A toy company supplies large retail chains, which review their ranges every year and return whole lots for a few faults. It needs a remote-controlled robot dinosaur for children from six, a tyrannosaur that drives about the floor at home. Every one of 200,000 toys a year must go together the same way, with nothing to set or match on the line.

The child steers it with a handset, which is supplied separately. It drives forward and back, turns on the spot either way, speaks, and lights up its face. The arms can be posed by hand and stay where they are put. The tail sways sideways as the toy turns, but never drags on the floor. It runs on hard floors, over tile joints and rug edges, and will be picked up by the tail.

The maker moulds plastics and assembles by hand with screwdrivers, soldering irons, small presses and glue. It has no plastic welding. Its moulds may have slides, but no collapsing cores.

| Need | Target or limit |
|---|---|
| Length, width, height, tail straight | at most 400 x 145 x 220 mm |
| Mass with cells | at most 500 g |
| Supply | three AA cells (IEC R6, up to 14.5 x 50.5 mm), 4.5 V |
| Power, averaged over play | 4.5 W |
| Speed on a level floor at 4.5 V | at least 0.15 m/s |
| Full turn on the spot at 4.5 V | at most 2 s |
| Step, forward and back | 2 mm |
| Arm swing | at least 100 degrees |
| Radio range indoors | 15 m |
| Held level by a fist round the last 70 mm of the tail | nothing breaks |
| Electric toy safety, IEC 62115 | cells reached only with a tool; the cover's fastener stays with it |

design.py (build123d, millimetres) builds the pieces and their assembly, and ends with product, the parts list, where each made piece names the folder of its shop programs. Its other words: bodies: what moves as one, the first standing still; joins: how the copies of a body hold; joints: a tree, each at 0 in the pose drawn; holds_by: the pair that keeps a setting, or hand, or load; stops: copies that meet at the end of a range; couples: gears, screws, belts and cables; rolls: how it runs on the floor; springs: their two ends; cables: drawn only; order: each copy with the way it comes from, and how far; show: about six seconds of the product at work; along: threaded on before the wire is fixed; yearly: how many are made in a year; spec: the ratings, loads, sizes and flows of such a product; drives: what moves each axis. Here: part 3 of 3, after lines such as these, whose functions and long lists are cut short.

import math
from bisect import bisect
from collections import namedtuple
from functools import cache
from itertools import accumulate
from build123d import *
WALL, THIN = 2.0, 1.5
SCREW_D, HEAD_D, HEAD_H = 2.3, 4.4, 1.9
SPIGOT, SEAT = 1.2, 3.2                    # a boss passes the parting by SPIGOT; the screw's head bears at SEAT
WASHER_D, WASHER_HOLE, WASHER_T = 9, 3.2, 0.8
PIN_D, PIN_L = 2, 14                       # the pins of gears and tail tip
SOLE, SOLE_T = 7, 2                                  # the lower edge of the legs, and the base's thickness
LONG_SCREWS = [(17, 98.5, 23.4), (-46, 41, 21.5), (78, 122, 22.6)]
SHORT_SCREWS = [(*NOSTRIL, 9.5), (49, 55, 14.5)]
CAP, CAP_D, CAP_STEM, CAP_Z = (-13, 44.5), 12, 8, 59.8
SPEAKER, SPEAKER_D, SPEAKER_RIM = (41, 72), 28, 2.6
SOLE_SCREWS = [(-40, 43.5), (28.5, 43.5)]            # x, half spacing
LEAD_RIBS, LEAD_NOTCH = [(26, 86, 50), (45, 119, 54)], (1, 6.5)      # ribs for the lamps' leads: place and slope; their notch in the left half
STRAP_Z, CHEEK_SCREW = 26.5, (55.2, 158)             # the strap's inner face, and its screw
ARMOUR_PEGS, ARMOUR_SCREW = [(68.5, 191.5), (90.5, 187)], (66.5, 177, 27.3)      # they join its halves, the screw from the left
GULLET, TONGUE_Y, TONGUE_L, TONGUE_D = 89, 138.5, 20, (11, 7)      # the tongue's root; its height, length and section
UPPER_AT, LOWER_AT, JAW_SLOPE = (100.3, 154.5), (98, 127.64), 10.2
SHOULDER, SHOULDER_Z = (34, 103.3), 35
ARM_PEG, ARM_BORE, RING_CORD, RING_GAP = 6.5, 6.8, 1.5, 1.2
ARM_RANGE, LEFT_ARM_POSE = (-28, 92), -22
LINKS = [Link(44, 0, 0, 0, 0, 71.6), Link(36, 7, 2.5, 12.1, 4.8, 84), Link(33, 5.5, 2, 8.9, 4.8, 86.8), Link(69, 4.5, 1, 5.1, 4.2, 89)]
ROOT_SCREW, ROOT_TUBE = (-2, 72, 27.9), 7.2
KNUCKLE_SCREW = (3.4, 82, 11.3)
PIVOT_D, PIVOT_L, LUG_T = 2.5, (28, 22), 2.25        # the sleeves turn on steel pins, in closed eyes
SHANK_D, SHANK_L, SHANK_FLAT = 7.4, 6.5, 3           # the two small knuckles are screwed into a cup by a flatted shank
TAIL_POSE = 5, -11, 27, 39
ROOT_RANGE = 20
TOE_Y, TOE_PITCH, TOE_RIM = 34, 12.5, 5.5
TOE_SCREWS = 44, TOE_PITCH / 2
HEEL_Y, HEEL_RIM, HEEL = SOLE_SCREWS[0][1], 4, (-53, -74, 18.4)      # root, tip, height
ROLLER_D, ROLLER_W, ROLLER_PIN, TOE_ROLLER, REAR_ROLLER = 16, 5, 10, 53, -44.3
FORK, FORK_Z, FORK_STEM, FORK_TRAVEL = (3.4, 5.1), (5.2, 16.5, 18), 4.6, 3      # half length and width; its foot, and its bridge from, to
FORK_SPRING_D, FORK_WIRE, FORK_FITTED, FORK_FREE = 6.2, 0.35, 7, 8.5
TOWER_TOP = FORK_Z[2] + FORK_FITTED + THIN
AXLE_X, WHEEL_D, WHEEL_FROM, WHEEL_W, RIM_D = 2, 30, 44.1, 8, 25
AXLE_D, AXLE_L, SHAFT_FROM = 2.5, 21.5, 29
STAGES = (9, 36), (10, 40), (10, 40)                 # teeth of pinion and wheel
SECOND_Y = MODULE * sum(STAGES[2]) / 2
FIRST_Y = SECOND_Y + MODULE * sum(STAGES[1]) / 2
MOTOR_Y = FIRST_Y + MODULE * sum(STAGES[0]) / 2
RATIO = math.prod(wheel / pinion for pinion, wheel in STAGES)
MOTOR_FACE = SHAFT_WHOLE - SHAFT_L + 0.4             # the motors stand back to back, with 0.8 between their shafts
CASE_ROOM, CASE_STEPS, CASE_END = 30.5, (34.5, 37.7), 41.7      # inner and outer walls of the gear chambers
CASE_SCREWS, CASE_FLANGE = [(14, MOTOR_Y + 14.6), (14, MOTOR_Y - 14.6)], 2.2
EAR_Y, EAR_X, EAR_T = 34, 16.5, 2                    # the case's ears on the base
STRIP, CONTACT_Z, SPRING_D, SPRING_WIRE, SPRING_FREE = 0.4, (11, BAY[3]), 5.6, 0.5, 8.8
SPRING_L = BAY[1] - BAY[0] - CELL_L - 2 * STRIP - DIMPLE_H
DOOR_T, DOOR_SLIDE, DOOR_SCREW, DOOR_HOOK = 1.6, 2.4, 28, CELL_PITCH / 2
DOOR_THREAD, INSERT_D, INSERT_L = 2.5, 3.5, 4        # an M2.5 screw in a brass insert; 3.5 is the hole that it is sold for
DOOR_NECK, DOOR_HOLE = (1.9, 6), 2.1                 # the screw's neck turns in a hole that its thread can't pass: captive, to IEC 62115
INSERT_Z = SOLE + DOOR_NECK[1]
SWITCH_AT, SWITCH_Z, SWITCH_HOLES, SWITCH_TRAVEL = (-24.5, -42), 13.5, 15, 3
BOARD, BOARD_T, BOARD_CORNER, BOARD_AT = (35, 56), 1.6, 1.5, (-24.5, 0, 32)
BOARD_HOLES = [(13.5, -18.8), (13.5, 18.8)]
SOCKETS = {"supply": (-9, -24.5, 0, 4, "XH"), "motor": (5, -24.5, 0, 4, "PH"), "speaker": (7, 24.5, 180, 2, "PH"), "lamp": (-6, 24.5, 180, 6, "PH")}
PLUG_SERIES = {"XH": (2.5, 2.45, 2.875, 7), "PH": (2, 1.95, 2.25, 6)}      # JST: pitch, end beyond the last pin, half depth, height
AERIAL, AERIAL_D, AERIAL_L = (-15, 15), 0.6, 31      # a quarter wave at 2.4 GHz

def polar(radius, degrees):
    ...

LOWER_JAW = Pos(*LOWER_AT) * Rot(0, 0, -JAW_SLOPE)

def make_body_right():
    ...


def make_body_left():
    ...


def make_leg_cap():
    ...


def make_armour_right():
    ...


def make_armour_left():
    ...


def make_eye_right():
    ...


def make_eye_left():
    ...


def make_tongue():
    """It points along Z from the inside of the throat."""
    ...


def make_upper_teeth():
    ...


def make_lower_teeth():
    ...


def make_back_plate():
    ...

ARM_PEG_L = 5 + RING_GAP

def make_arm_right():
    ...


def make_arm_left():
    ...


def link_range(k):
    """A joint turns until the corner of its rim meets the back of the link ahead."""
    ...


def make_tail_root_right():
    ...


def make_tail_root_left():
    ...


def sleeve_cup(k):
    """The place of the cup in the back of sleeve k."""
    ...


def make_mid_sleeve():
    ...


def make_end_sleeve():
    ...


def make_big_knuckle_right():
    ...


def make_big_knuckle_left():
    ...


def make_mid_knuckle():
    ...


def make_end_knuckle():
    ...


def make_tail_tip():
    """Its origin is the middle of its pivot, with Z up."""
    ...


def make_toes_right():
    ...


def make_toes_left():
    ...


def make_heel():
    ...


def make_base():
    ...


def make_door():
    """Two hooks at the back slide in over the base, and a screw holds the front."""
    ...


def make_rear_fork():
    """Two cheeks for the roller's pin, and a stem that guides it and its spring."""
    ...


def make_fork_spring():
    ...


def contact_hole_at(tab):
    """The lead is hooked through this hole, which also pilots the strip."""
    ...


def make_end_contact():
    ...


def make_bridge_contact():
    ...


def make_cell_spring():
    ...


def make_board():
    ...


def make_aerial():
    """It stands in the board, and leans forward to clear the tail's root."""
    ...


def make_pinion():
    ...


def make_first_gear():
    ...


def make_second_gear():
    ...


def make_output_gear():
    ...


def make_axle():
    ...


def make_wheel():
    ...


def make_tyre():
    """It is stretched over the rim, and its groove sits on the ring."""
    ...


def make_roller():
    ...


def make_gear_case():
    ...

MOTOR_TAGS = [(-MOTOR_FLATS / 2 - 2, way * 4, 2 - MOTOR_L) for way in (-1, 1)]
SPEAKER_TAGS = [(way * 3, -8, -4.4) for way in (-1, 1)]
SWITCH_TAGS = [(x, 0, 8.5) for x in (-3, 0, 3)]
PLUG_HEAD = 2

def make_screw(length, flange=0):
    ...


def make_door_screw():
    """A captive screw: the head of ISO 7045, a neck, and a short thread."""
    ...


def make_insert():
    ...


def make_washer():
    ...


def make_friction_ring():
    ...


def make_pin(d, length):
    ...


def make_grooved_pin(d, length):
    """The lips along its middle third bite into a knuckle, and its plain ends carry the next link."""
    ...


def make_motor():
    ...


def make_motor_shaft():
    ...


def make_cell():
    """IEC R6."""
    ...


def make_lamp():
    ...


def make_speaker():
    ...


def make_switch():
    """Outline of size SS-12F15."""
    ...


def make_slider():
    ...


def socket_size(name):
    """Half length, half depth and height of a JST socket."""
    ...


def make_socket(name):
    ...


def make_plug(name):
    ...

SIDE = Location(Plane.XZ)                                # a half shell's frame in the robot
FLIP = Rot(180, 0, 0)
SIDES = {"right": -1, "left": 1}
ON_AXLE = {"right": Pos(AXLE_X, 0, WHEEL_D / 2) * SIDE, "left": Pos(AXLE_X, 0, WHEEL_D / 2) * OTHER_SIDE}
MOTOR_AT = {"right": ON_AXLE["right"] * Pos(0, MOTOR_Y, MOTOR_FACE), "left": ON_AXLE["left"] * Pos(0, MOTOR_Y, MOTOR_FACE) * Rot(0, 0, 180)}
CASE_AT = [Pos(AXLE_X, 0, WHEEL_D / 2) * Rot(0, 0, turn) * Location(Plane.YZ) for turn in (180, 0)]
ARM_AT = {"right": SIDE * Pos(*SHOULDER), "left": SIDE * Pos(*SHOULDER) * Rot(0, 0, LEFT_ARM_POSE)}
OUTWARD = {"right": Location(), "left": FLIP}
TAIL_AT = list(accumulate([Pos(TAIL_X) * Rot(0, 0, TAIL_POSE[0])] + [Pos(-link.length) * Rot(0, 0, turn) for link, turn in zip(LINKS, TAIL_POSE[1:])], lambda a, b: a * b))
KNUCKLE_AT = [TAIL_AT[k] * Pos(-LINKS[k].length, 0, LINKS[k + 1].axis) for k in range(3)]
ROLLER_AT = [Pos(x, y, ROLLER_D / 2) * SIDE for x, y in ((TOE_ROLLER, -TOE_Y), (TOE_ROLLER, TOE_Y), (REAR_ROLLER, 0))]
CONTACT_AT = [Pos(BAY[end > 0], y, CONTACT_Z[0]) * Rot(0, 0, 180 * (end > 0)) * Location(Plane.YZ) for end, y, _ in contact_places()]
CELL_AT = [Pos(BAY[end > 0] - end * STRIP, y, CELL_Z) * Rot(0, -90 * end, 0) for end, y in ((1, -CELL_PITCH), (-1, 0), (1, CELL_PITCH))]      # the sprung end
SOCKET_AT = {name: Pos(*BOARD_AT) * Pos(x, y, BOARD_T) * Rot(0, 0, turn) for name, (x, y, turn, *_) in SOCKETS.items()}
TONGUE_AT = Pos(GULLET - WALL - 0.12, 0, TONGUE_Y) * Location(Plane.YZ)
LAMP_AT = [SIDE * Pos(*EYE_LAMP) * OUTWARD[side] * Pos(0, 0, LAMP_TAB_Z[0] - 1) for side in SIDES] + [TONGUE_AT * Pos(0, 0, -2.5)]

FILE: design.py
SPEAKER_AT = Pos(SPEAKER[0], 0, SPEAKER[1]) * Location(Plane.YZ)
SWITCH_PLACE = Pos(*SWITCH_AT, SWITCH_Z)

if __name__ == "__main__":
    screw, short_screw, heel_screw, long_screw = make_screw(8), make_screw(6), make_screw(10), make_screw(20)
    washer, pin, roller_pin, lamp = make_washer(), make_pin(PIN_D, PIN_L), make_pin(PIN_D, ROLLER_PIN), make_lamp()
    ring, cap, heel, roller, case = make_friction_ring(), make_leg_cap(), make_heel(), make_roller(), make_gear_case()
    motor, shaft, pinion, first, second, output = make_motor(), make_motor_shaft(), make_pinion(), make_first_gear(), make_second_gear(), make_output_gear()
    axle, wheel, tyre, cell, spring = make_axle(), make_wheel(), make_tyre(), make_cell(), make_cell_spring()
    end_contact, bridge_contact = make_end_contact(), make_bridge_contact()
    peg_end = SHOULDER_Z - ARM_PEG_L
    assembly = Compound(children=[
        SIDE * make_body_right(),  # Body half right-1
        SIDE * make_body_left(),  # Body half left-1
        *[SIDE * Pos(x, y, SEAT) * screw for x, y, _ in SHORT_SCREWS],  # Body screw
        *[SIDE * Pos(x, y, SEAT) * long_screw for x, y, _ in LONG_SCREWS],  # Long body screw
        *[SIDE * Pos(*CAP) * OUTWARD[side] * Pos(0, 0, CAP_Z) * cap for side in SIDES],  # Leg cap
        SIDE * make_armour_right(),  # Head armour right-1
        SIDE * make_armour_left(),  # Head armour left-1
        *[SIDE * Pos(*CHEEK_SCREW) * OUTWARD[side] * Pos(0, 0, STRAP_Z - 2.1) * screw for side in SIDES],  # Cheek screw
        SIDE * Pos(*ARMOUR_SCREW[:2]) * FLIP * Pos(0, 0, SEAT) * long_screw,  # Armour screw-1
        SIDE * make_eye_right(),  # Eye right-1
        SIDE * make_eye_left(),  # Eye left-1
        TONGUE_AT * make_tongue(),  # Tongue-1
        *[place * lamp for place in LAMP_AT],  # Lamp
        Pos(UPPER_AT[0], 0, UPPER_AT[1]) * FLIP * make_upper_teeth(),  # Upper teeth-1
        SIDE * LOWER_JAW * Rot(-90, 0, 0) * make_lower_teeth(),  # Lower teeth-1
        SPEAKER_AT * make_speaker(),  # Speaker-1
        make_back_plate(),  # Back plate-1
        ARM_AT["right"] * Pos(0, 0, SHOULDER_Z) * make_arm_right(),  # Arm right-1
        ARM_AT["left"] * Pos(0, 0, -SHOULDER_Z) * make_arm_left(),  # Arm left-1
        *[ARM_AT[side] * OUTWARD[side] * Pos(0, 0, peg_end + RING_GAP / 2) * ring for side in SIDES],  # Friction ring
        *[ARM_AT[side] * OUTWARD[side] * Pos(0, 0, peg_end) * FLIP * washer for side in SIDES],  # Arm washer
        *[ARM_AT[side] * OUTWARD[side] * Pos(0, 0, peg_end - WASHER_T) * FLIP * screw for side in SIDES],  # Arm screw
        TAIL_AT[0] * SIDE * make_tail_root_right(),  # Tail root right-1
        TAIL_AT[0] * SIDE * make_tail_root_left(),  # Tail root left-1
        KNUCKLE_AT[0] * SIDE * make_big_knuckle_right(),  # Big knuckle right-1
        KNUCKLE_AT[0] * SIDE * make_big_knuckle_left(),  # Big knuckle left-1
        KNUCKLE_AT[0] * SIDE * Pos(KNUCKLE_SCREW[0], KNUCKLE_SCREW[1] - LINKS[1].axis, SEAT) * screw,  # Knuckle screw-1
        TAIL_AT[0] * SIDE * Pos(*ROOT_SCREW[:2], SEAT) * long_screw,  # Root screw-1
        KNUCKLE_AT[0] * Pos(0, 0, -PIVOT_L[0] / 2) * make_grooved_pin(PIVOT_D, PIVOT_L[0]),  # Big pin-1
        TAIL_AT[1] * SIDE * make_mid_sleeve(),  # Mid sleeve-1
        KNUCKLE_AT[1] * make_mid_knuckle(),  # Mid knuckle-1
        KNUCKLE_AT[1] * Pos(0, 0, -PIVOT_L[1] / 2) * make_grooved_pin(PIVOT_D, PIVOT_L[1]),  # Mid pin-1
        TAIL_AT[2] * SIDE * make_end_sleeve(),  # End sleeve-1
        KNUCKLE_AT[2] * make_end_knuckle(),  # End knuckle-1
        KNUCKLE_AT[2] * Pos(0, 0, -PIN_L / 2) * make_grooved_pin(PIN_D, PIN_L),  # Tail pin-1
        TAIL_AT[3] * Pos(0, 0, LINKS[3].axis) * make_tail_tip(),  # Tail tip-1
        *[TAIL_AT[k] * SIDE * sleeve_cup(k) * Pos(0, 0, SHANK_L + THIN + 0.1) * screw for k in (1, 2)],  # Sleeve screw
        make_base(),  # Base-1
        *[Pos(SOLE_SCREWS[1][0], way * SOLE_SCREWS[1][1], SOLE) * FLIP * screw for way in (-1, 1)],  # Base screw
        *[Pos(SOLE_SCREWS[0][0], way * HEEL_Y, SOLE - THIN) * FLIP * heel_screw for way in (-1, 1)],  # Heel screw
        *[Pos(0, way * HEEL_Y) * heel for way in (-1, 1)],  # Heel spur
        Pos(0, -TOE_Y) * make_toes_right(),  # Toes right-1
        Pos(0, TOE_Y) * make_toes_left(),  # Toes left-1
        *[Pos(TOE_SCREWS[0], way * TOE_Y + side * TOE_SCREWS[1], SOLE) * FLIP * screw for way in (-1, 1) for side in (-1, 1)],  # Toe screw
        *[place * roller for place in ROLLER_AT],  # Roller
        *[place * Pos(0, 0, -ROLLER_PIN / 2) * roller_pin for place in ROLLER_AT],  # Roller pin
        Pos(REAR_ROLLER) * make_rear_fork(),  # Rear fork-1
        Pos(REAR_ROLLER, 0, FORK_Z[2]) * make_fork_spring(),  # Fork spring-1
        Pos(REAR_ROLLER, 0, TOWER_TOP) * make_screw(6, flange=7),  # Fork screw-1
        Pos(0, 0, SOLE) * make_door(),  # Battery door-1
        Pos(DOOR_SCREW, 0, SOLE) * FLIP * make_door_screw(),  # Door screw-1
        Pos(DOOR_SCREW, 0, INSERT_Z) * FLIP * make_insert(),  # Door insert-1
        *[CONTACT_AT[k] * end_contact for k in (0, 3)],  # End contact
        *[CONTACT_AT[k] * bridge_contact for k in (1, 2)],  # Bridge contact
        *[place * spring for place in CELL_AT],  # Cell spring
        *[place * Pos(0, 0, SPRING_L) * cell for place in CELL_AT],  # Cell
        SWITCH_PLACE * make_switch(),  # Switch-1
        SWITCH_PLACE * Pos(SWITCH_TRAVEL / 2) * make_slider(),  # Switch slider-1
        *[SWITCH_PLACE * Pos(way * SWITCH_HOLES / 2, 0, 0.5) * short_screw for way in (-1, 1)],  # Switch screw
        Pos(*BOARD_AT) * make_board(),  # Board-1
        *[Pos(*BOARD_AT) * Pos(x, y, BOARD_T) * screw for x, y in BOARD_HOLES],  # Board screw
        Pos(*BOARD_AT) * Pos(*AERIAL, BOARD_T) * make_aerial(),  # Aerial-1
        SOCKET_AT["supply"] * make_socket("supply"),  # Supply socket-1
        SOCKET_AT["supply"] * make_plug("supply"),  # Supply plug-1
        SOCKET_AT["motor"] * make_socket("motor"),  # Motor socket-1
        SOCKET_AT["motor"] * make_plug("motor"),  # Motor plug-1
        SOCKET_AT["speaker"] * make_socket("speaker"),  # Socket-1
        SOCKET_AT["speaker"] * make_plug("speaker"),  # Plug-1
        SOCKET_AT["lamp"] * make_socket("lamp"),  # Lamp socket-1
        SOCKET_AT["lamp"] * make_plug("lamp"),  # Lamp plug-1
        *[place * case for place in CASE_AT],  # Gear case half
        *[place * Pos(x, y, CASE_FLANGE) * screw for place in CASE_AT for x, y in CASE_SCREWS],  # Case screw
        *[Pos(AXLE_X + end * EAR_X, way * EAR_Y, WHEEL_D / 2 + EAR_T + 0.04) * screw for end in (-1, 1) for way in (-1, 1)],  # Gearbox screw
        *[MOTOR_AT[side] * motor for side in SIDES],  # Motor
        *[ON_AXLE[side] * Pos(0, MOTOR_Y, MOTOR_FACE) * shaft for side in SIDES],  # Motor shaft
        *[ON_AXLE[side] * Pos(0, MOTOR_Y) * pinion for side in SIDES],  # Pinion
        *[ON_AXLE[side] * Pos(0, FIRST_Y) * first for side in SIDES],  # First gear
        *[ON_AXLE[side] * Pos(0, SECOND_Y) * second for side in SIDES],  # Second gear
        *[ON_AXLE[side] * Pos(0, y, SHAFT_FROM) * pin for side in SIDES for y in (FIRST_Y, SECOND_Y)],  # Gear pin
        *[ON_AXLE[side] * output for side in SIDES],  # Output gear
        *[ON_AXLE[side] * Pos(0, 0, SHAFT_FROM) * axle for side in SIDES],  # Axle
        *[ON_AXLE[side] * Pos(0, 0, WHEEL_FROM) * wheel for side in SIDES],  # Wheel
        *[ON_AXLE[side] * Pos(0, 0, WHEEL_FROM) * tyre for side in SIDES],  # Tyre
    ])


# ================================================================ The product
def made(folder, material, finish):
    return {"folder": folder, "material": material, "finish": finish}


def copies(name, count):
    return [f"{name}-{k + 1}" for k in range(count)]


def spot(place, *point):
    return [round(c, 2) for c in (place * Pos(*point)).position]


def hinge(name, on, at, axis, **more):
    return {"name": name, "type": "hinge", "on": on, "moves": name, "at": at, "axis": axis, **more}


def put(names, way, travel):
    return {"put": [names] if isinstance(names, str) else names, "from": list(way), "travel": travel}


def lead(colour, start, leaving, between, end, arriving, d=1.0):
    """A wire on the body, which runs smoothly through the points between its ends."""
    points = [Vector(p) for p in (start, *between, end)]
    ways = [Vector(leaving), *((b - p).normalized() + (p - a).normalized() for a, p, b in zip(points, points[1:], points[2:])), Vector(arriving)]
    return {"d": d, "finish": f"{colour} plastic", "through": [["body", [round(c, 2) for c in p], [round(c, 3) for c in w.normalized()]] for p, w in zip(points, ways)]}


def pole(socket, k):
    """Where wire k leaves its plug."""
    ways, series = SOCKETS[socket][3:]
    return spot(SOCKET_AT[socket], PLUG_SERIES[series][0] * (k + (1 - ways) / 2), 0, socket_size(socket)[2] + PLUG_HEAD)


def tail_way(k, turn):
    """The way that tail link k points forward (0), or out to its right (-90) or left (90)."""
    return [round(c, 4) for c in polar(1, sum(TAIL_POSE[:k + 1]) + turn)] + [0]


def grooved(d, length):
    return {"bought": f"centre-grooved pin ISO 8742, {d} x {length}", "material": "free-cutting steel 11SMnPb30", "finish": "zinc steel", "grams": round(d * d * length * 0.0062, 2)}


WHITE, GREY, BLACK, SILVER, BLUE = "#f4f4f8 plastic", "#50566a plastic", "#1e1d24 plastic", "#a9abb2 plastic", "#129fcf clear plastic"
NATURAL = "#ece8da plastic"
UP, DOWN, AHEAD, BACK, RIGHT, LEFT = (0, 0, 1), (0, 0, -1), (1, 0, 0), (-1, 0, 0), (0, -1, 0), (0, 1, 0)
MOTOR = "DC motor 130, outline FA-130, 4.5 V 0.45 A, 8000 rpm, 1 mNm, 1.2 A stalled, flatted shaft"
SWITCH = "panel slide switch SS-12F15, 1 pole 2 ways, 50 V 0.5 A, ears 15 apart"
TAIL_JOINTS = ["tail root", "mid sleeve", "end sleeve", "tail tip"]
TAIL_RANGES = [ROOT_RANGE, *(link_range(k) for k in (1, 2, 3))]
TAIL_STOPS = [("Tail root {}-1", "Body half {}-1"), ("Mid sleeve-1", "Tail root {}-1"), ("End sleeve-1", "Mid sleeve-1"), ("Tail tip-1", "End sleeve-1")]
ARM_POSE = {"right": 0, "left": LEFT_ARM_POSE}
TRAIN = [("rotor", MOTOR_Y), ("first gear", FIRST_Y), ("second gear", SECOND_Y), ("wheel", 0)]
MESHES = [("Pinion", "First gear"), ("First gear", "Second gear"), ("Second gear", "Output gear")]
ROLLERS = ["right roller", "left roller", "rear roller"]
SOCKET_COPIES = ["Supply socket-1", "Motor socket-1", "Socket-1", "Lamp socket-1"]
PLUG_COPIES = ["Supply plug-1", "Motor plug-1", "Plug-1", "Lamp plug-1"]
NUMBERED = list(enumerate(SIDES, 1))
END_TABS = [spot(CONTACT_AT[k], 0, contact_hole_at(True), STRIP / 2) for k in (0, 3)]
LAMP_LEGS = [(place, x) for place in LAMP_AT for x in (1.25, -1.25)]


def lamp_lead(k):
    """Over the gear case, through the notches of the two ribs, and up the neck. The eyes' leads have a loop in the skull."""
    place, x = LAMP_LEGS[k]
    leg, behind = spot(place, x, 0, -4), spot(place, x, 0, -9)
    deep, start = LEAD_NOTCH[1] - 0.6 - 0.85 * (4, 5, 0, 1, 2, 3)[k], pole("lamp", k)
    ribs = [(a + u, deep, c + v) for a, c, slope in LEAD_RIBS for u, v in (polar(step, slope) for step in (-4, 0, 4))]
    between = [(start[0], start[1] - 1, 56), (-16, 14 + deep, 74), (6, 6 + deep, 77), *ribs]
    between += [(53, deep, 140), (49, deep, 160), (58, deep - 3, 166 - x), (68, deep - 4, 163 - x), (leg[0] - 1, math.copysign(1.5, leg[1]), leg[2] - 4)] if k < 4 else [(64, deep - 3, TONGUE_Y - 1)]
    return lead(("yellow", "black")[k % 2], start, UP, between, leg, Vector(leg) - Vector(behind), 0.8)


def motor_lead(k):
    """A loop of about 50, so that the plug can be held and drawn."""
    side, high = ("right", "left")[k // 2], k % 2
    start, tag = pole("motor", k), spot(MOTOR_AT[side], *MOTOR_TAGS[high if side == "right" else 1 - high])
    return lead(("red", "blue")[high], start, UP, [(start[0], -20, 58 + 1.5 * k), (-20, (tag[1] - 10) / 2, tag[2] + 6)], tag, AHEAD)


product = {
    "name": "Remote-controlled robot tyrannosaur",
    "yearly": 200000,
    "pieces": {
        **{f"Body half {side}": made(f"body_{side}", "ABS", WHITE) for side in SIDES},
        **{f"Head armour {side}": made(f"armour_{side}", "ABS", GREY) for side in SIDES},
        **{f"Eye {side}": made(f"eye_{side}", "PC", BLUE) for side in SIDES},
        **{f"Arm {side}": made(f"arm_{side}", "ABS", BLACK) for side in SIDES},
        **{f"Tail root {side}": made(f"tail_root_{side}", "ABS", WHITE) for side in SIDES},
        "Mid sleeve": made("mid_sleeve", "ABS", WHITE),
        "End sleeve": made("end_sleeve", "ABS", WHITE),
        **{f"Big knuckle {side}": made(f"big_knuckle_{side}", "ABS", SILVER) for side in SIDES},
        "Mid knuckle": made("mid_knuckle", "ABS", SILVER),
        "End knuckle": made("end_knuckle", "ABS", SILVER),
        "Tail tip": made("tail_tip", "PP", WHITE),
        "Tongue": made("tongue", "PC", BLUE),
        "Upper teeth": made("upper_teeth", "ABS", SILVER),
        "Lower teeth": made("lower_teeth", "ABS", SILVER),
        "Back plate": made("back_plate", "ABS", GREY),
        "Leg cap": made("leg_cap", "ABS", SILVER),
        **{f"Toes {side}": made(f"toes_{side}", "ABS", BLACK) for side in SIDES},
        "Heel spur": made("heel", "ABS", BLACK),
        "Base": made("base", "ABS", BLACK),
        "Battery door": made("door", "ABS", BLACK),
        "Gear case half": made("gear_case", "ABS", BLACK),
        "Pinion": made("pinion", "acetal (POM)", NATURAL),
        "First gear": made("first_gear", "acetal (POM)", NATURAL),
        "Second gear": made("second_gear", "acetal (POM)", NATURAL),
        "Output gear": made("output_gear", "acetal (POM)", NATURAL),
        "Axle": made("axle", "cold-heading steel C10C", "nickel"),
        "Wheel": made("wheel", "ABS", BLACK),
        "Tyre": made("tyre", "TPE", "black rubber"),
        "Roller": made("roller", "acetal (POM)", BLACK),
        "Rear fork": made("rear_fork", "acetal (POM)", BLACK),
        "Fork spring": made("fork_spring", "spring steel", "nickel"),
        "End contact": made("end_contact", "spring steel", "nickel"),
        "Bridge contact": made("bridge_contact", "spring steel", "nickel"),
        "Cell spring": made("cell_spring", "spring steel", "nickel"),
        "Board": made("board", "FR4", "green"),
        "Aerial": made("aerial", "copper", "tin"),
        **{f"{use} screw": {"bought": "TAPPING 2.3x8"} for use in ("Body", "Cheek", "Arm", "Knuckle", "Sleeve", "Base", "Toe", "Case", "Gearbox", "Board")},
        **{f"{use} screw": {"bought": "TAPPING 2.3x20"} for use in ("Long body", "Armour", "Root")},
        "Switch screw": {"bought": "TAPPING 2.3x6"},
        "Heel screw": {"bought": "TAPPING 2.3x10"},
        "Fork screw": {"bought": "washer-head tapping screw 2.3 x 6, head 7", "material": "cold-heading steel C10C", "finish": "zinc steel", "grams": 0.45,
                       "threads": [{"male": True, "d": SCREW_D, "pitch": -1, "from": [0, 0, 0], "to": [0, 0, -6]}]},
        "Door screw": {"bought": "captive pan-head screw M2.5 x 10, neck 1.9 x 6", "material": "cold-heading steel C10C", "finish": "zinc steel", "grams": 0.55,
                       "threads": [{"male": True, "d": DOOR_THREAD, "pitch": 0.45, "from": [0, 0, -DOOR_NECK[1]], "to": [0, 0, -DOOR_NECK[1] - INSERT_L]}]},
        "Door insert": {"bought": "INSERT M2.5x4"},
        "Arm washer": {"bought": "wide washer 3.2 x 9 x 0.8", "material": "mild steel S235", "finish": "zinc steel", "grams": 0.35},
        "Gear pin": {"bought": "ISO2338 2x14"},

        "Roller pin": {"bought": "ISO2338 2x10"},
        "Big pin": grooved(PIVOT_D, PIVOT_L[0]),
        "Mid pin": grooved(PIVOT_D, PIVOT_L[1]),
        "Tail pin": grooved(PIN_D, PIN_L),
        "Friction ring": {"bought": "ORING 6.5x1.5"},      # squeezed by a fifth and greased, it holds about 0.04 N m
        "Cell": {"bought": "CELL AA", "grams": 23},
        "Lamp": {"bought": "colour-changing LED 3 mm, 3 to 4.5 V, 20 mA", "finish": "clear", "grams": 0.2},
        "Motor": {"bought": MOTOR, "finish": "zinc steel", "grams": 15},
        "Motor shaft": {"bought": MOTOR, "finish": "steel", "grams": 0.8},
        "Speaker": {"bought": "speaker 28 mm, 8 ohm 0.5 W", "finish": "black plastic", "grams": 6},
        "Switch": {"bought": SWITCH, "finish": "zinc steel", "grams": 1.2},
        "Switch slider": {"bought": SWITCH, "finish": "black plastic", "grams": 0.1},
        "Supply socket": {"bought": "socket JST B4B-XH-A, 4 ways, 3 A", "finish": "white plastic", "grams": 0.5},
        "Supply plug": {"bought": "plug JST XHP-4, 4 ways, 3 A", "finish": "white plastic", "grams": 0.4},
        "Motor socket": {"bought": "socket JST B4B-PH-K, 4 ways, 2 A", "finish": "white plastic", "grams": 0.3},
        "Motor plug": {"bought": "plug JST PHR-4, 4 ways, 2 A", "finish": "white plastic", "grams": 0.2},
        "Socket": {"bought": "socket JST B2B-PH-K, 2 ways, 2 A", "finish": "white plastic", "grams": 0.15},
        "Plug": {"bought": "plug JST PHR-2, 2 ways, 2 A", "finish": "white plastic", "grams": 0.1},
        "Lamp socket": {"bought": "socket JST B6B-PH-K, 6 ways, 2 A", "finish": "white plastic", "grams": 0.4},
        "Lamp plug": {"bought": "plug JST PHR-6, 6 ways, 2 A", "finish": "white plastic", "grams": 0.3},
    },
    "bodies": {
        "body": ["Body half right-1", "Body half left-1", "Base-1"],
        **{f"{side} arm": [f"Arm {side}-1", f"Friction ring-{k}", f"Arm washer-{k}", f"Arm screw-{k}"] for k, side in NUMBERED},
        **{f"{side} wheel": [f"Axle-{k}", f"Output gear-{k}", f"Wheel-{k}", f"Tyre-{k}"] for k, side in NUMBERED},
        **{f"{side} second gear": [f"Second gear-{k}"] for k, side in NUMBERED},
        **{f"{side} first gear": [f"First gear-{k}"] for k, side in NUMBERED},
        **{f"{side} rotor": [f"Motor shaft-{k}", f"Pinion-{k}"] for k, side in NUMBERED},
        **{name: [f"Roller-{k}"] for k, name in enumerate(ROLLERS, 1)},
        "rear fork": ["Rear fork-1", "Roller pin-3", "Fork screw-1"],
        "tail root": ["Tail root right-1", "Tail root left-1", "Root screw-1", "Big knuckle right-1", "Big knuckle left-1", "Knuckle screw-1", "Big pin-1"],
        "mid sleeve": ["Mid sleeve-1", "Sleeve screw-1", "Mid knuckle-1", "Mid pin-1"],
        "end sleeve": ["End sleeve-1", "Sleeve screw-2", "End knuckle-1", "Tail pin-1"],
        "tail tip": ["Tail tip-1"],
        "switch": ["Switch slider-1"],
    },
    "joins": [
        *([f"{a}-{k}", f"{b}-{k}", "press"] for k in (1, 2) for a, b in (("Pinion", "Motor shaft"), ("Output gear", "Axle"), ("Wheel", "Axle"))),
        *([f"Tyre-{k}", f"Wheel-{k}", "snap"] for k in (1, 2)),      # its groove springs over the ring, and its stretch grips the rim
        *([f"Leg cap-{k}", f"Body half {side}-1", "glue"] for k, side in NUMBERED),
        *([f"Eye {side}-1", f"Head armour {side}-1", "glue"] for side in SIDES),
        *([f"Lamp-{k}", holder, "glue"] for k, holder in enumerate(("Body half right-1", "Body half left-1", "Tongue-1"), 1)),
        *(["Back plate-1", f"Body half {side}-1", "snap"] for side in SIDES),
        ["Big pin-1", "Big knuckle left-1", "press"],
        ["Mid pin-1", "Mid knuckle-1", "press"],
        ["Tail pin-1", "End knuckle-1", "press"],
        ["Roller pin-3", "Rear fork-1", "press"],
        *([name, "Base-1", "press"] for name in copies("End contact", 2) + copies("Bridge contact", 2)),      # by their barbs
        ["Door insert-1", "Base-1", "press"],      # melted in with a hot tip
        *([f"Cell spring-{k}", plate, "solder"] for k, plate in enumerate(("Bridge contact-2", "Bridge contact-1", "End contact-2"), 1)),
        *([name, "Board-1", "solder"] for name in (*SOCKET_COPIES, "Aerial-1")),
        *([plug, socket, "press"] for plug, socket in zip(PLUG_COPIES, SOCKET_COPIES)),      # held by their contacts and a friction catch
    ],
    "joints": [
        *(hinge(f"{side} {name}", "body", spot(ON_AXLE[side], 0, y, WHEEL_FROM + WHEEL_W / 2 if name == "wheel" else CASE_STEPS[0]), [0, 1, 0]) for side in SIDES for name, y in TRAIN[::-1]),
        {"name": "rear fork", "type": "slide", "on": "body", "moves": "rear fork", "at": [REAR_ROLLER, 0, FORK_Z[2]], "axis": [0, 0, 1], "range": [0, FORK_TRAVEL]},
        *(hinge(name, on, spot(place, 0, 0, 0), [0, 1, 0]) for name, on, place in zip(ROLLERS, ("body", "body", "rear fork"), ROLLER_AT)),
        *(hinge(f"{side} arm", "body", [SHOULDER[0], SIDES[side] * SHOULDER_Z, SHOULDER[1]], [0, -1, 0], range=[end - ARM_POSE[side] for end in ARM_RANGE],
                holds_by=[f"Friction ring-{k}", f"Body half {side}-1"]) for k, side in NUMBERED),
        *(hinge(name, on, spot(place, 0, 0, link.axis), [0, 0, 1], range=[round(-reach - pose, 1), round(reach - pose, 1)])
          for name, on, place, link, reach, pose in zip(TAIL_JOINTS, ["body", *TAIL_JOINTS], TAIL_AT, LINKS, TAIL_RANGES, TAIL_POSE)),
        {"name": "switch", "type": "slide", "on": "body", "moves": "switch", "at": spot(SWITCH_PLACE, 0, 0, 0), "axis": [1, 0, 0], "range": [-SWITCH_TRAVEL, 0],
         "holds_by": ["Switch slider-1", "Switch-1"]},
    ],
    "stops": [
        *({"joint": f"{side} arm", "at": end - ARM_POSE[side], "between": [f"Arm {side}-1", f"Body half {side}-1"]} for side in SIDES for end in ARM_RANGE),
        *({"joint": name, "at": round(-way * reach - pose, 1), "between": [copy.format(side) for copy in pair]}
          for name, pair, reach, pose in zip(TAIL_JOINTS, TAIL_STOPS, TAIL_RANGES, TAIL_POSE) for side, way in SIDES.items()),
        *({"joint": "switch", "at": end, "between": ["Switch slider-1", "Switch-1"]} for end in (-SWITCH_TRAVEL, 0)),
        {"joint": "rear fork", "at": 0, "between": ["Fork screw-1", "Base-1"]},
        {"joint": "rear fork", "at": FORK_TRAVEL, "between": ["Rear fork-1", "Base-1"]},
    ],
    # It presses with 0.3 N as it stands and 0.8 N at its stop, of the toy's 4.4 N
    "springs": [{"copy": "Fork spring-1", "from": ["rear fork", [REAR_ROLLER, 0, FORK_Z[2]]], "to": ["body", [REAR_ROLLER, 0, FORK_Z[2] + FORK_FITTED]]}],
    "couples": [
        {"follows": f"{side} {TRAIN[i][0]}", "drive": f"{side} {TRAIN[i + 1][0]}", "ratio": -STAGES[i][1] / STAGES[i][0], "between": [f"{name}-{k}" for name in MESHES[i]]}
        for k, side in NUMBERED for i in (2, 1, 0)
    ],
    # With 4.5 V on the motor: 1 mN m at 8,000 rpm and 3.5 mN m stalled, through 64:1 of greased gears at an efficiency of 0.7.
    # The cells sag, which holds a stall to 0.13 N m, and the tyres slip at about 0.025 N m
    "drives": [{"joint": f"{side} wheel", "by": [f"Motor-{k}", f"Motor shaft-{k}"], "rated": 0.045, "peak": 0.15, "speed": 8000 * 6 / RATIO} for k, side in NUMBERED],
    "rolls": {"along": [1, 0, 0], "wheels": [*([f"{side} wheel", f"Tyre-{k}"] for k, side in NUMBERED), *([name, f"Roller-{k}"] for k, name in enumerate(ROLLERS, 1))]},
    # Cell rail, 4.5 V, 3 A at most: three AA cells, red and black lead, supply plug, a transistor that blocks reversed cells,
    #   the main transistor, and a resettable fuse against shorts that holds 1.5 A; play takes 1.25 A.
    #   The slide switch only grounds the main transistor's gate, with 0.05 mA, by two thin leads of the supply plug. It cuts the drives.
    #   Right and left motor, 0.45 A each running and 0.6 to 0.95 A stalled on these cells: a bridge of four 4 A transistors each, by the motor plug.
    #   Each bridge returns through 0.1 ohm that the controller reads: over 0.55 A for 0.3 s, it cuts that motor until the stick is let go.
    #   Speaker, 0.35 A in pulses and 0.5 W on average: one transistor and a resistor, by the speaker plug.
    # Lamp rail, 5 V, 100 mA: a step-up converter on the cell rail, which holds it while the motors pull the cells down to 1.5 V.
    #   Three lamps, 20 mA each: one transistor for all and a resistor for each, by the lamp plug and six leads up the neck.
    # Logic rail, 3.3 V, 40 mA: the XC6206 regulator on the lamp rail, for controller, speech memory and radio.
    # There are no brakes, encoders or sensors.
    "cables": [
        lead("red", END_TABS[0], (-1, -0.4, 0), [(-38.5, -22, 28), (-39, -33, 32), (-38, -37, 46), (-37.5, -31, 54)], pole("supply", 0), DOWN),
        lead("black", END_TABS[1], (-1, -0.4, 0), [(8, 5, 28), (-15, -8, 28), (-24, -27, 28), (-31, -37, 42), (-34, -31, 54)], pole("supply", 1), DOWN),
        *(lead("green", spot(SWITCH_PLACE, *SWITCH_TAGS[k - 1]), UP, [(4 * k - 33, -41, 42), (3.5 * k - 38, -32, 55)], pole("supply", k), DOWN, 0.8) for k in (2, 3)),
        *(motor_lead(k) for k in range(4)),
        *(lead("white", pole("speaker", k), UP, [(-16 - 2 * k, 25, 58), (-6, 22, 72 + k), (14, 16, 73 + k), (25, 9 - 7 * k, 66)], spot(SPEAKER_AT, *SPEAKER_TAGS[1 - k]), AHEAD, 0.8) for k in (0, 1)),
        *(lamp_lead(k) for k in range(6)),
    ],
    "order": [
        put("Base-1", UP, 0),
        put("Door insert-1", DOWN, 14),
        {"group": "contacts", "steps": [put(copies("End contact", 2) + copies("Bridge contact", 2), UP, 0), put("Cell spring-2", AHEAD, 6), put(["Cell spring-1", "Cell spring-3"], BACK, 6)]},
        put("@contacts", DOWN, 30),
        put(["Switch-1", "Switch slider-1"], UP, 20),
        put(copies("Switch screw", 2), UP, 12),
        {"group": "fork", "steps": [put("Rear fork-1", UP, 0), put("Roller-3", DOWN, 14), put("Roller pin-3", RIGHT, 12), put("Fork spring-1", UP, 10)]},
        put("@fork", DOWN, 22),
        put("Fork screw-1", UP, 10),
        {"group": "board", "steps": [put("Board-1", UP, 0), put([*SOCKET_COPIES, "Aerial-1"], UP, 10)]},
        put("@board", UP, 20),
        put(copies("Board screw", 2), UP, 12),
        {"group": "gearbox", "steps": [
            put("Gear case half-1", UP, 0),
            *(step for k, side in NUMBERED for out, inward in [((0, SIDES[side], 0), (0, -SIDES[side], 0))] for step in (
                {"group": f"{side} motor", "steps": [put([f"Motor-{k}", f"Motor shaft-{k}"], UP, 0), put(f"Pinion-{k}", out, 8)]},
                {"group": f"{side} first", "steps": [put(f"Gear pin-{2 * k - 1}", UP, 0), put(f"First gear-{k}", out, 14)]},
                {"group": f"{side} second", "steps": [put(f"Gear pin-{2 * k}", UP, 0), put(f"Second gear-{k}", out, 14)]},
                {"group": f"{side} wheel", "steps": [put(f"Wheel-{k}", UP, 0), put(f"Tyre-{k}", inward, 10)]},
                {"group": f"{side} output", "steps": [put(f"Axle-{k}", UP, 0), put(f"Output gear-{k}", inward, 15), put(f"@{side} wheel", out, 10)]},
                {"group": f"{side} train", "steps": [put(f"@{side} motor", UP, 0), *(put(f"@{side} {stage}", DOWN, 6) for stage in ("first", "second", "output"))]},
                put(f"@{side} train", AHEAD, 30))),
            put("Gear case half-2", AHEAD, 30),
            put(["Case screw-1", "Case screw-2"], BACK, 12),
            put(["Case screw-3", "Case screw-4"], AHEAD, 12)]},
        put("@gearbox", UP, 45),
        put(copies("Gearbox screw", 4), UP, 12),
        put(PLUG_COPIES[:2], UP, 10),
        {"group": "left half", "steps": [put("Body half left-1", UP, 0), put("Arm left-1", LEFT, 12), put("Friction ring-2", RIGHT, 6), put("Arm washer-2", RIGHT, 6), put("Arm screw-2", RIGHT, 12)]},
        put("@left half", LEFT, 70),
        put("Base screw-2", DOWN, 14),
        # With the right side open: the speaker, the harness with its three lamps, and the tail
        {"group": "tongue", "steps": [put("Tongue-1", UP, 0), put("Lamp-3", BACK, 8)]},
        put(["@tongue", "Upper teeth-1", "Lower teeth-1", "Speaker-1", "Lamp-2"], RIGHT, 35),
        {"put": PLUG_COPIES[2:], "path": [[0, 0, 26], [0, -70, 0]]},
        {"group": "tail", "steps": [
            put("Tail tip-1", UP, 0), put("End knuckle-1", tail_way(3, 0), 14), put("Tail pin-1", UP, 16),
            put("End sleeve-1", tail_way(2, 0), 10), put("Sleeve screw-2", tail_way(2, 0), 35), put("Mid knuckle-1", tail_way(2, 0), 16), put("Mid pin-1", UP, 24),
            put("Mid sleeve-1", tail_way(1, 0), 10), put("Sleeve screw-1", tail_way(1, 0), 38),
            {"group": "big knuckle", "steps": [put("Big knuckle left-1", UP, 0), put("Big knuckle right-1", tail_way(0, -90), 10), put("Knuckle screw-1", tail_way(0, -90), 16)]},
            put("@big knuckle", tail_way(1, 0), 20), put("Big pin-1", UP, 30),
            put("Tail root left-1", tail_way(0, 90), 25), put("Tail root right-1", tail_way(0, -90), 25), put("Root screw-1", tail_way(0, -90), 46)]},
        put("@tail", RIGHT, 60),
        {"group": "right half", "steps": [put("Body half right-1", UP, 0), put("Arm right-1", RIGHT, 12), put("Friction ring-1", LEFT, 6), put("Arm washer-1", LEFT, 6), put("Arm screw-1", LEFT, 12)]},
        put("@right half", RIGHT, 70),
        put(copies("Body screw", len(SHORT_SCREWS)) + copies("Long body screw", len(LONG_SCREWS)), RIGHT, 60),
        {"put": ["Lamp-1"], "path": [[0, 6, 0], [0, 0, 12]]},      # through the open crown
        put("Back plate-1", UP, 25),
        *(step for k, side in NUMBERED for out, inward in [((0, SIDES[side], 0), (0, -SIDES[side], 0))] for step in (
            {"group": f"{side} armour", "steps": [put(f"Head armour {side}-1", UP, 0), put(f"Eye {side}-1", inward, 16)]},
            put(f"@{side} armour", out, 45), put([f"Cheek screw-{k}", f"Leg cap-{k}"], out, 14))),
        put("Armour screw-1", LEFT, 46),
        put(copies("Heel spur", 2), DOWN, 25),
        put(["Base screw-1", *copies("Heel screw", 2)], DOWN, 14),
        *(step for k, side in NUMBERED for step in (
            {"group": f"{side} roller", "steps": [put(f"Roller pin-{k}", UP, 0), put(f"Roller-{k}", RIGHT, 12)]},
            put(f"@{side} roller", UP, 12), put(f"Toes {side}-1", AHEAD, 40))),
        put(copies("Toe screw", 4), DOWN, 12),
        put(copies("Cell", 3), DOWN, 20),
        {"put": ["Battery door-1"], "path": [[DOOR_SLIDE, 0, 0], [0, 0, -10]]},
        put("Door screw-1", DOWN, 14),      # turned once through the door's tight hole; after that it stays in the door
    ],
    "show": [
        {"light": True, "seconds": 0.5},
        {"move": {"right arm": 50, "left arm": 75}, "seconds": 0.8},
        {"move": {"roll": 220, **{name: -0.7 * reach - pose for name, reach, pose in zip(TAIL_JOINTS, TAIL_RANGES, TAIL_POSE)}}, "seconds": 1.5},
        {"move": {"roll": 120, "right arm": -20, "left arm": 90, **{name: 0.7 * reach - pose for name, reach, pose in zip(TAIL_JOINTS, TAIL_RANGES, TAIL_POSE)}}, "seconds": 1},
        {"move": {"roll": 220, "right arm": 70, "left arm": 0, **{name: -0.5 * reach - pose for name, reach, pose in zip(TAIL_JOINTS, TAIL_RANGES, TAIL_POSE)}}, "seconds": 1},
        {"move": {"roll": 0, "right arm": 0, **dict.fromkeys(TAIL_JOINTS, 0)}, "seconds": 1.5},
    ],
    "spec": {"size": [None, 130, 200], "grams": 450, "volts": 4.5, "watts": 4.5},
}
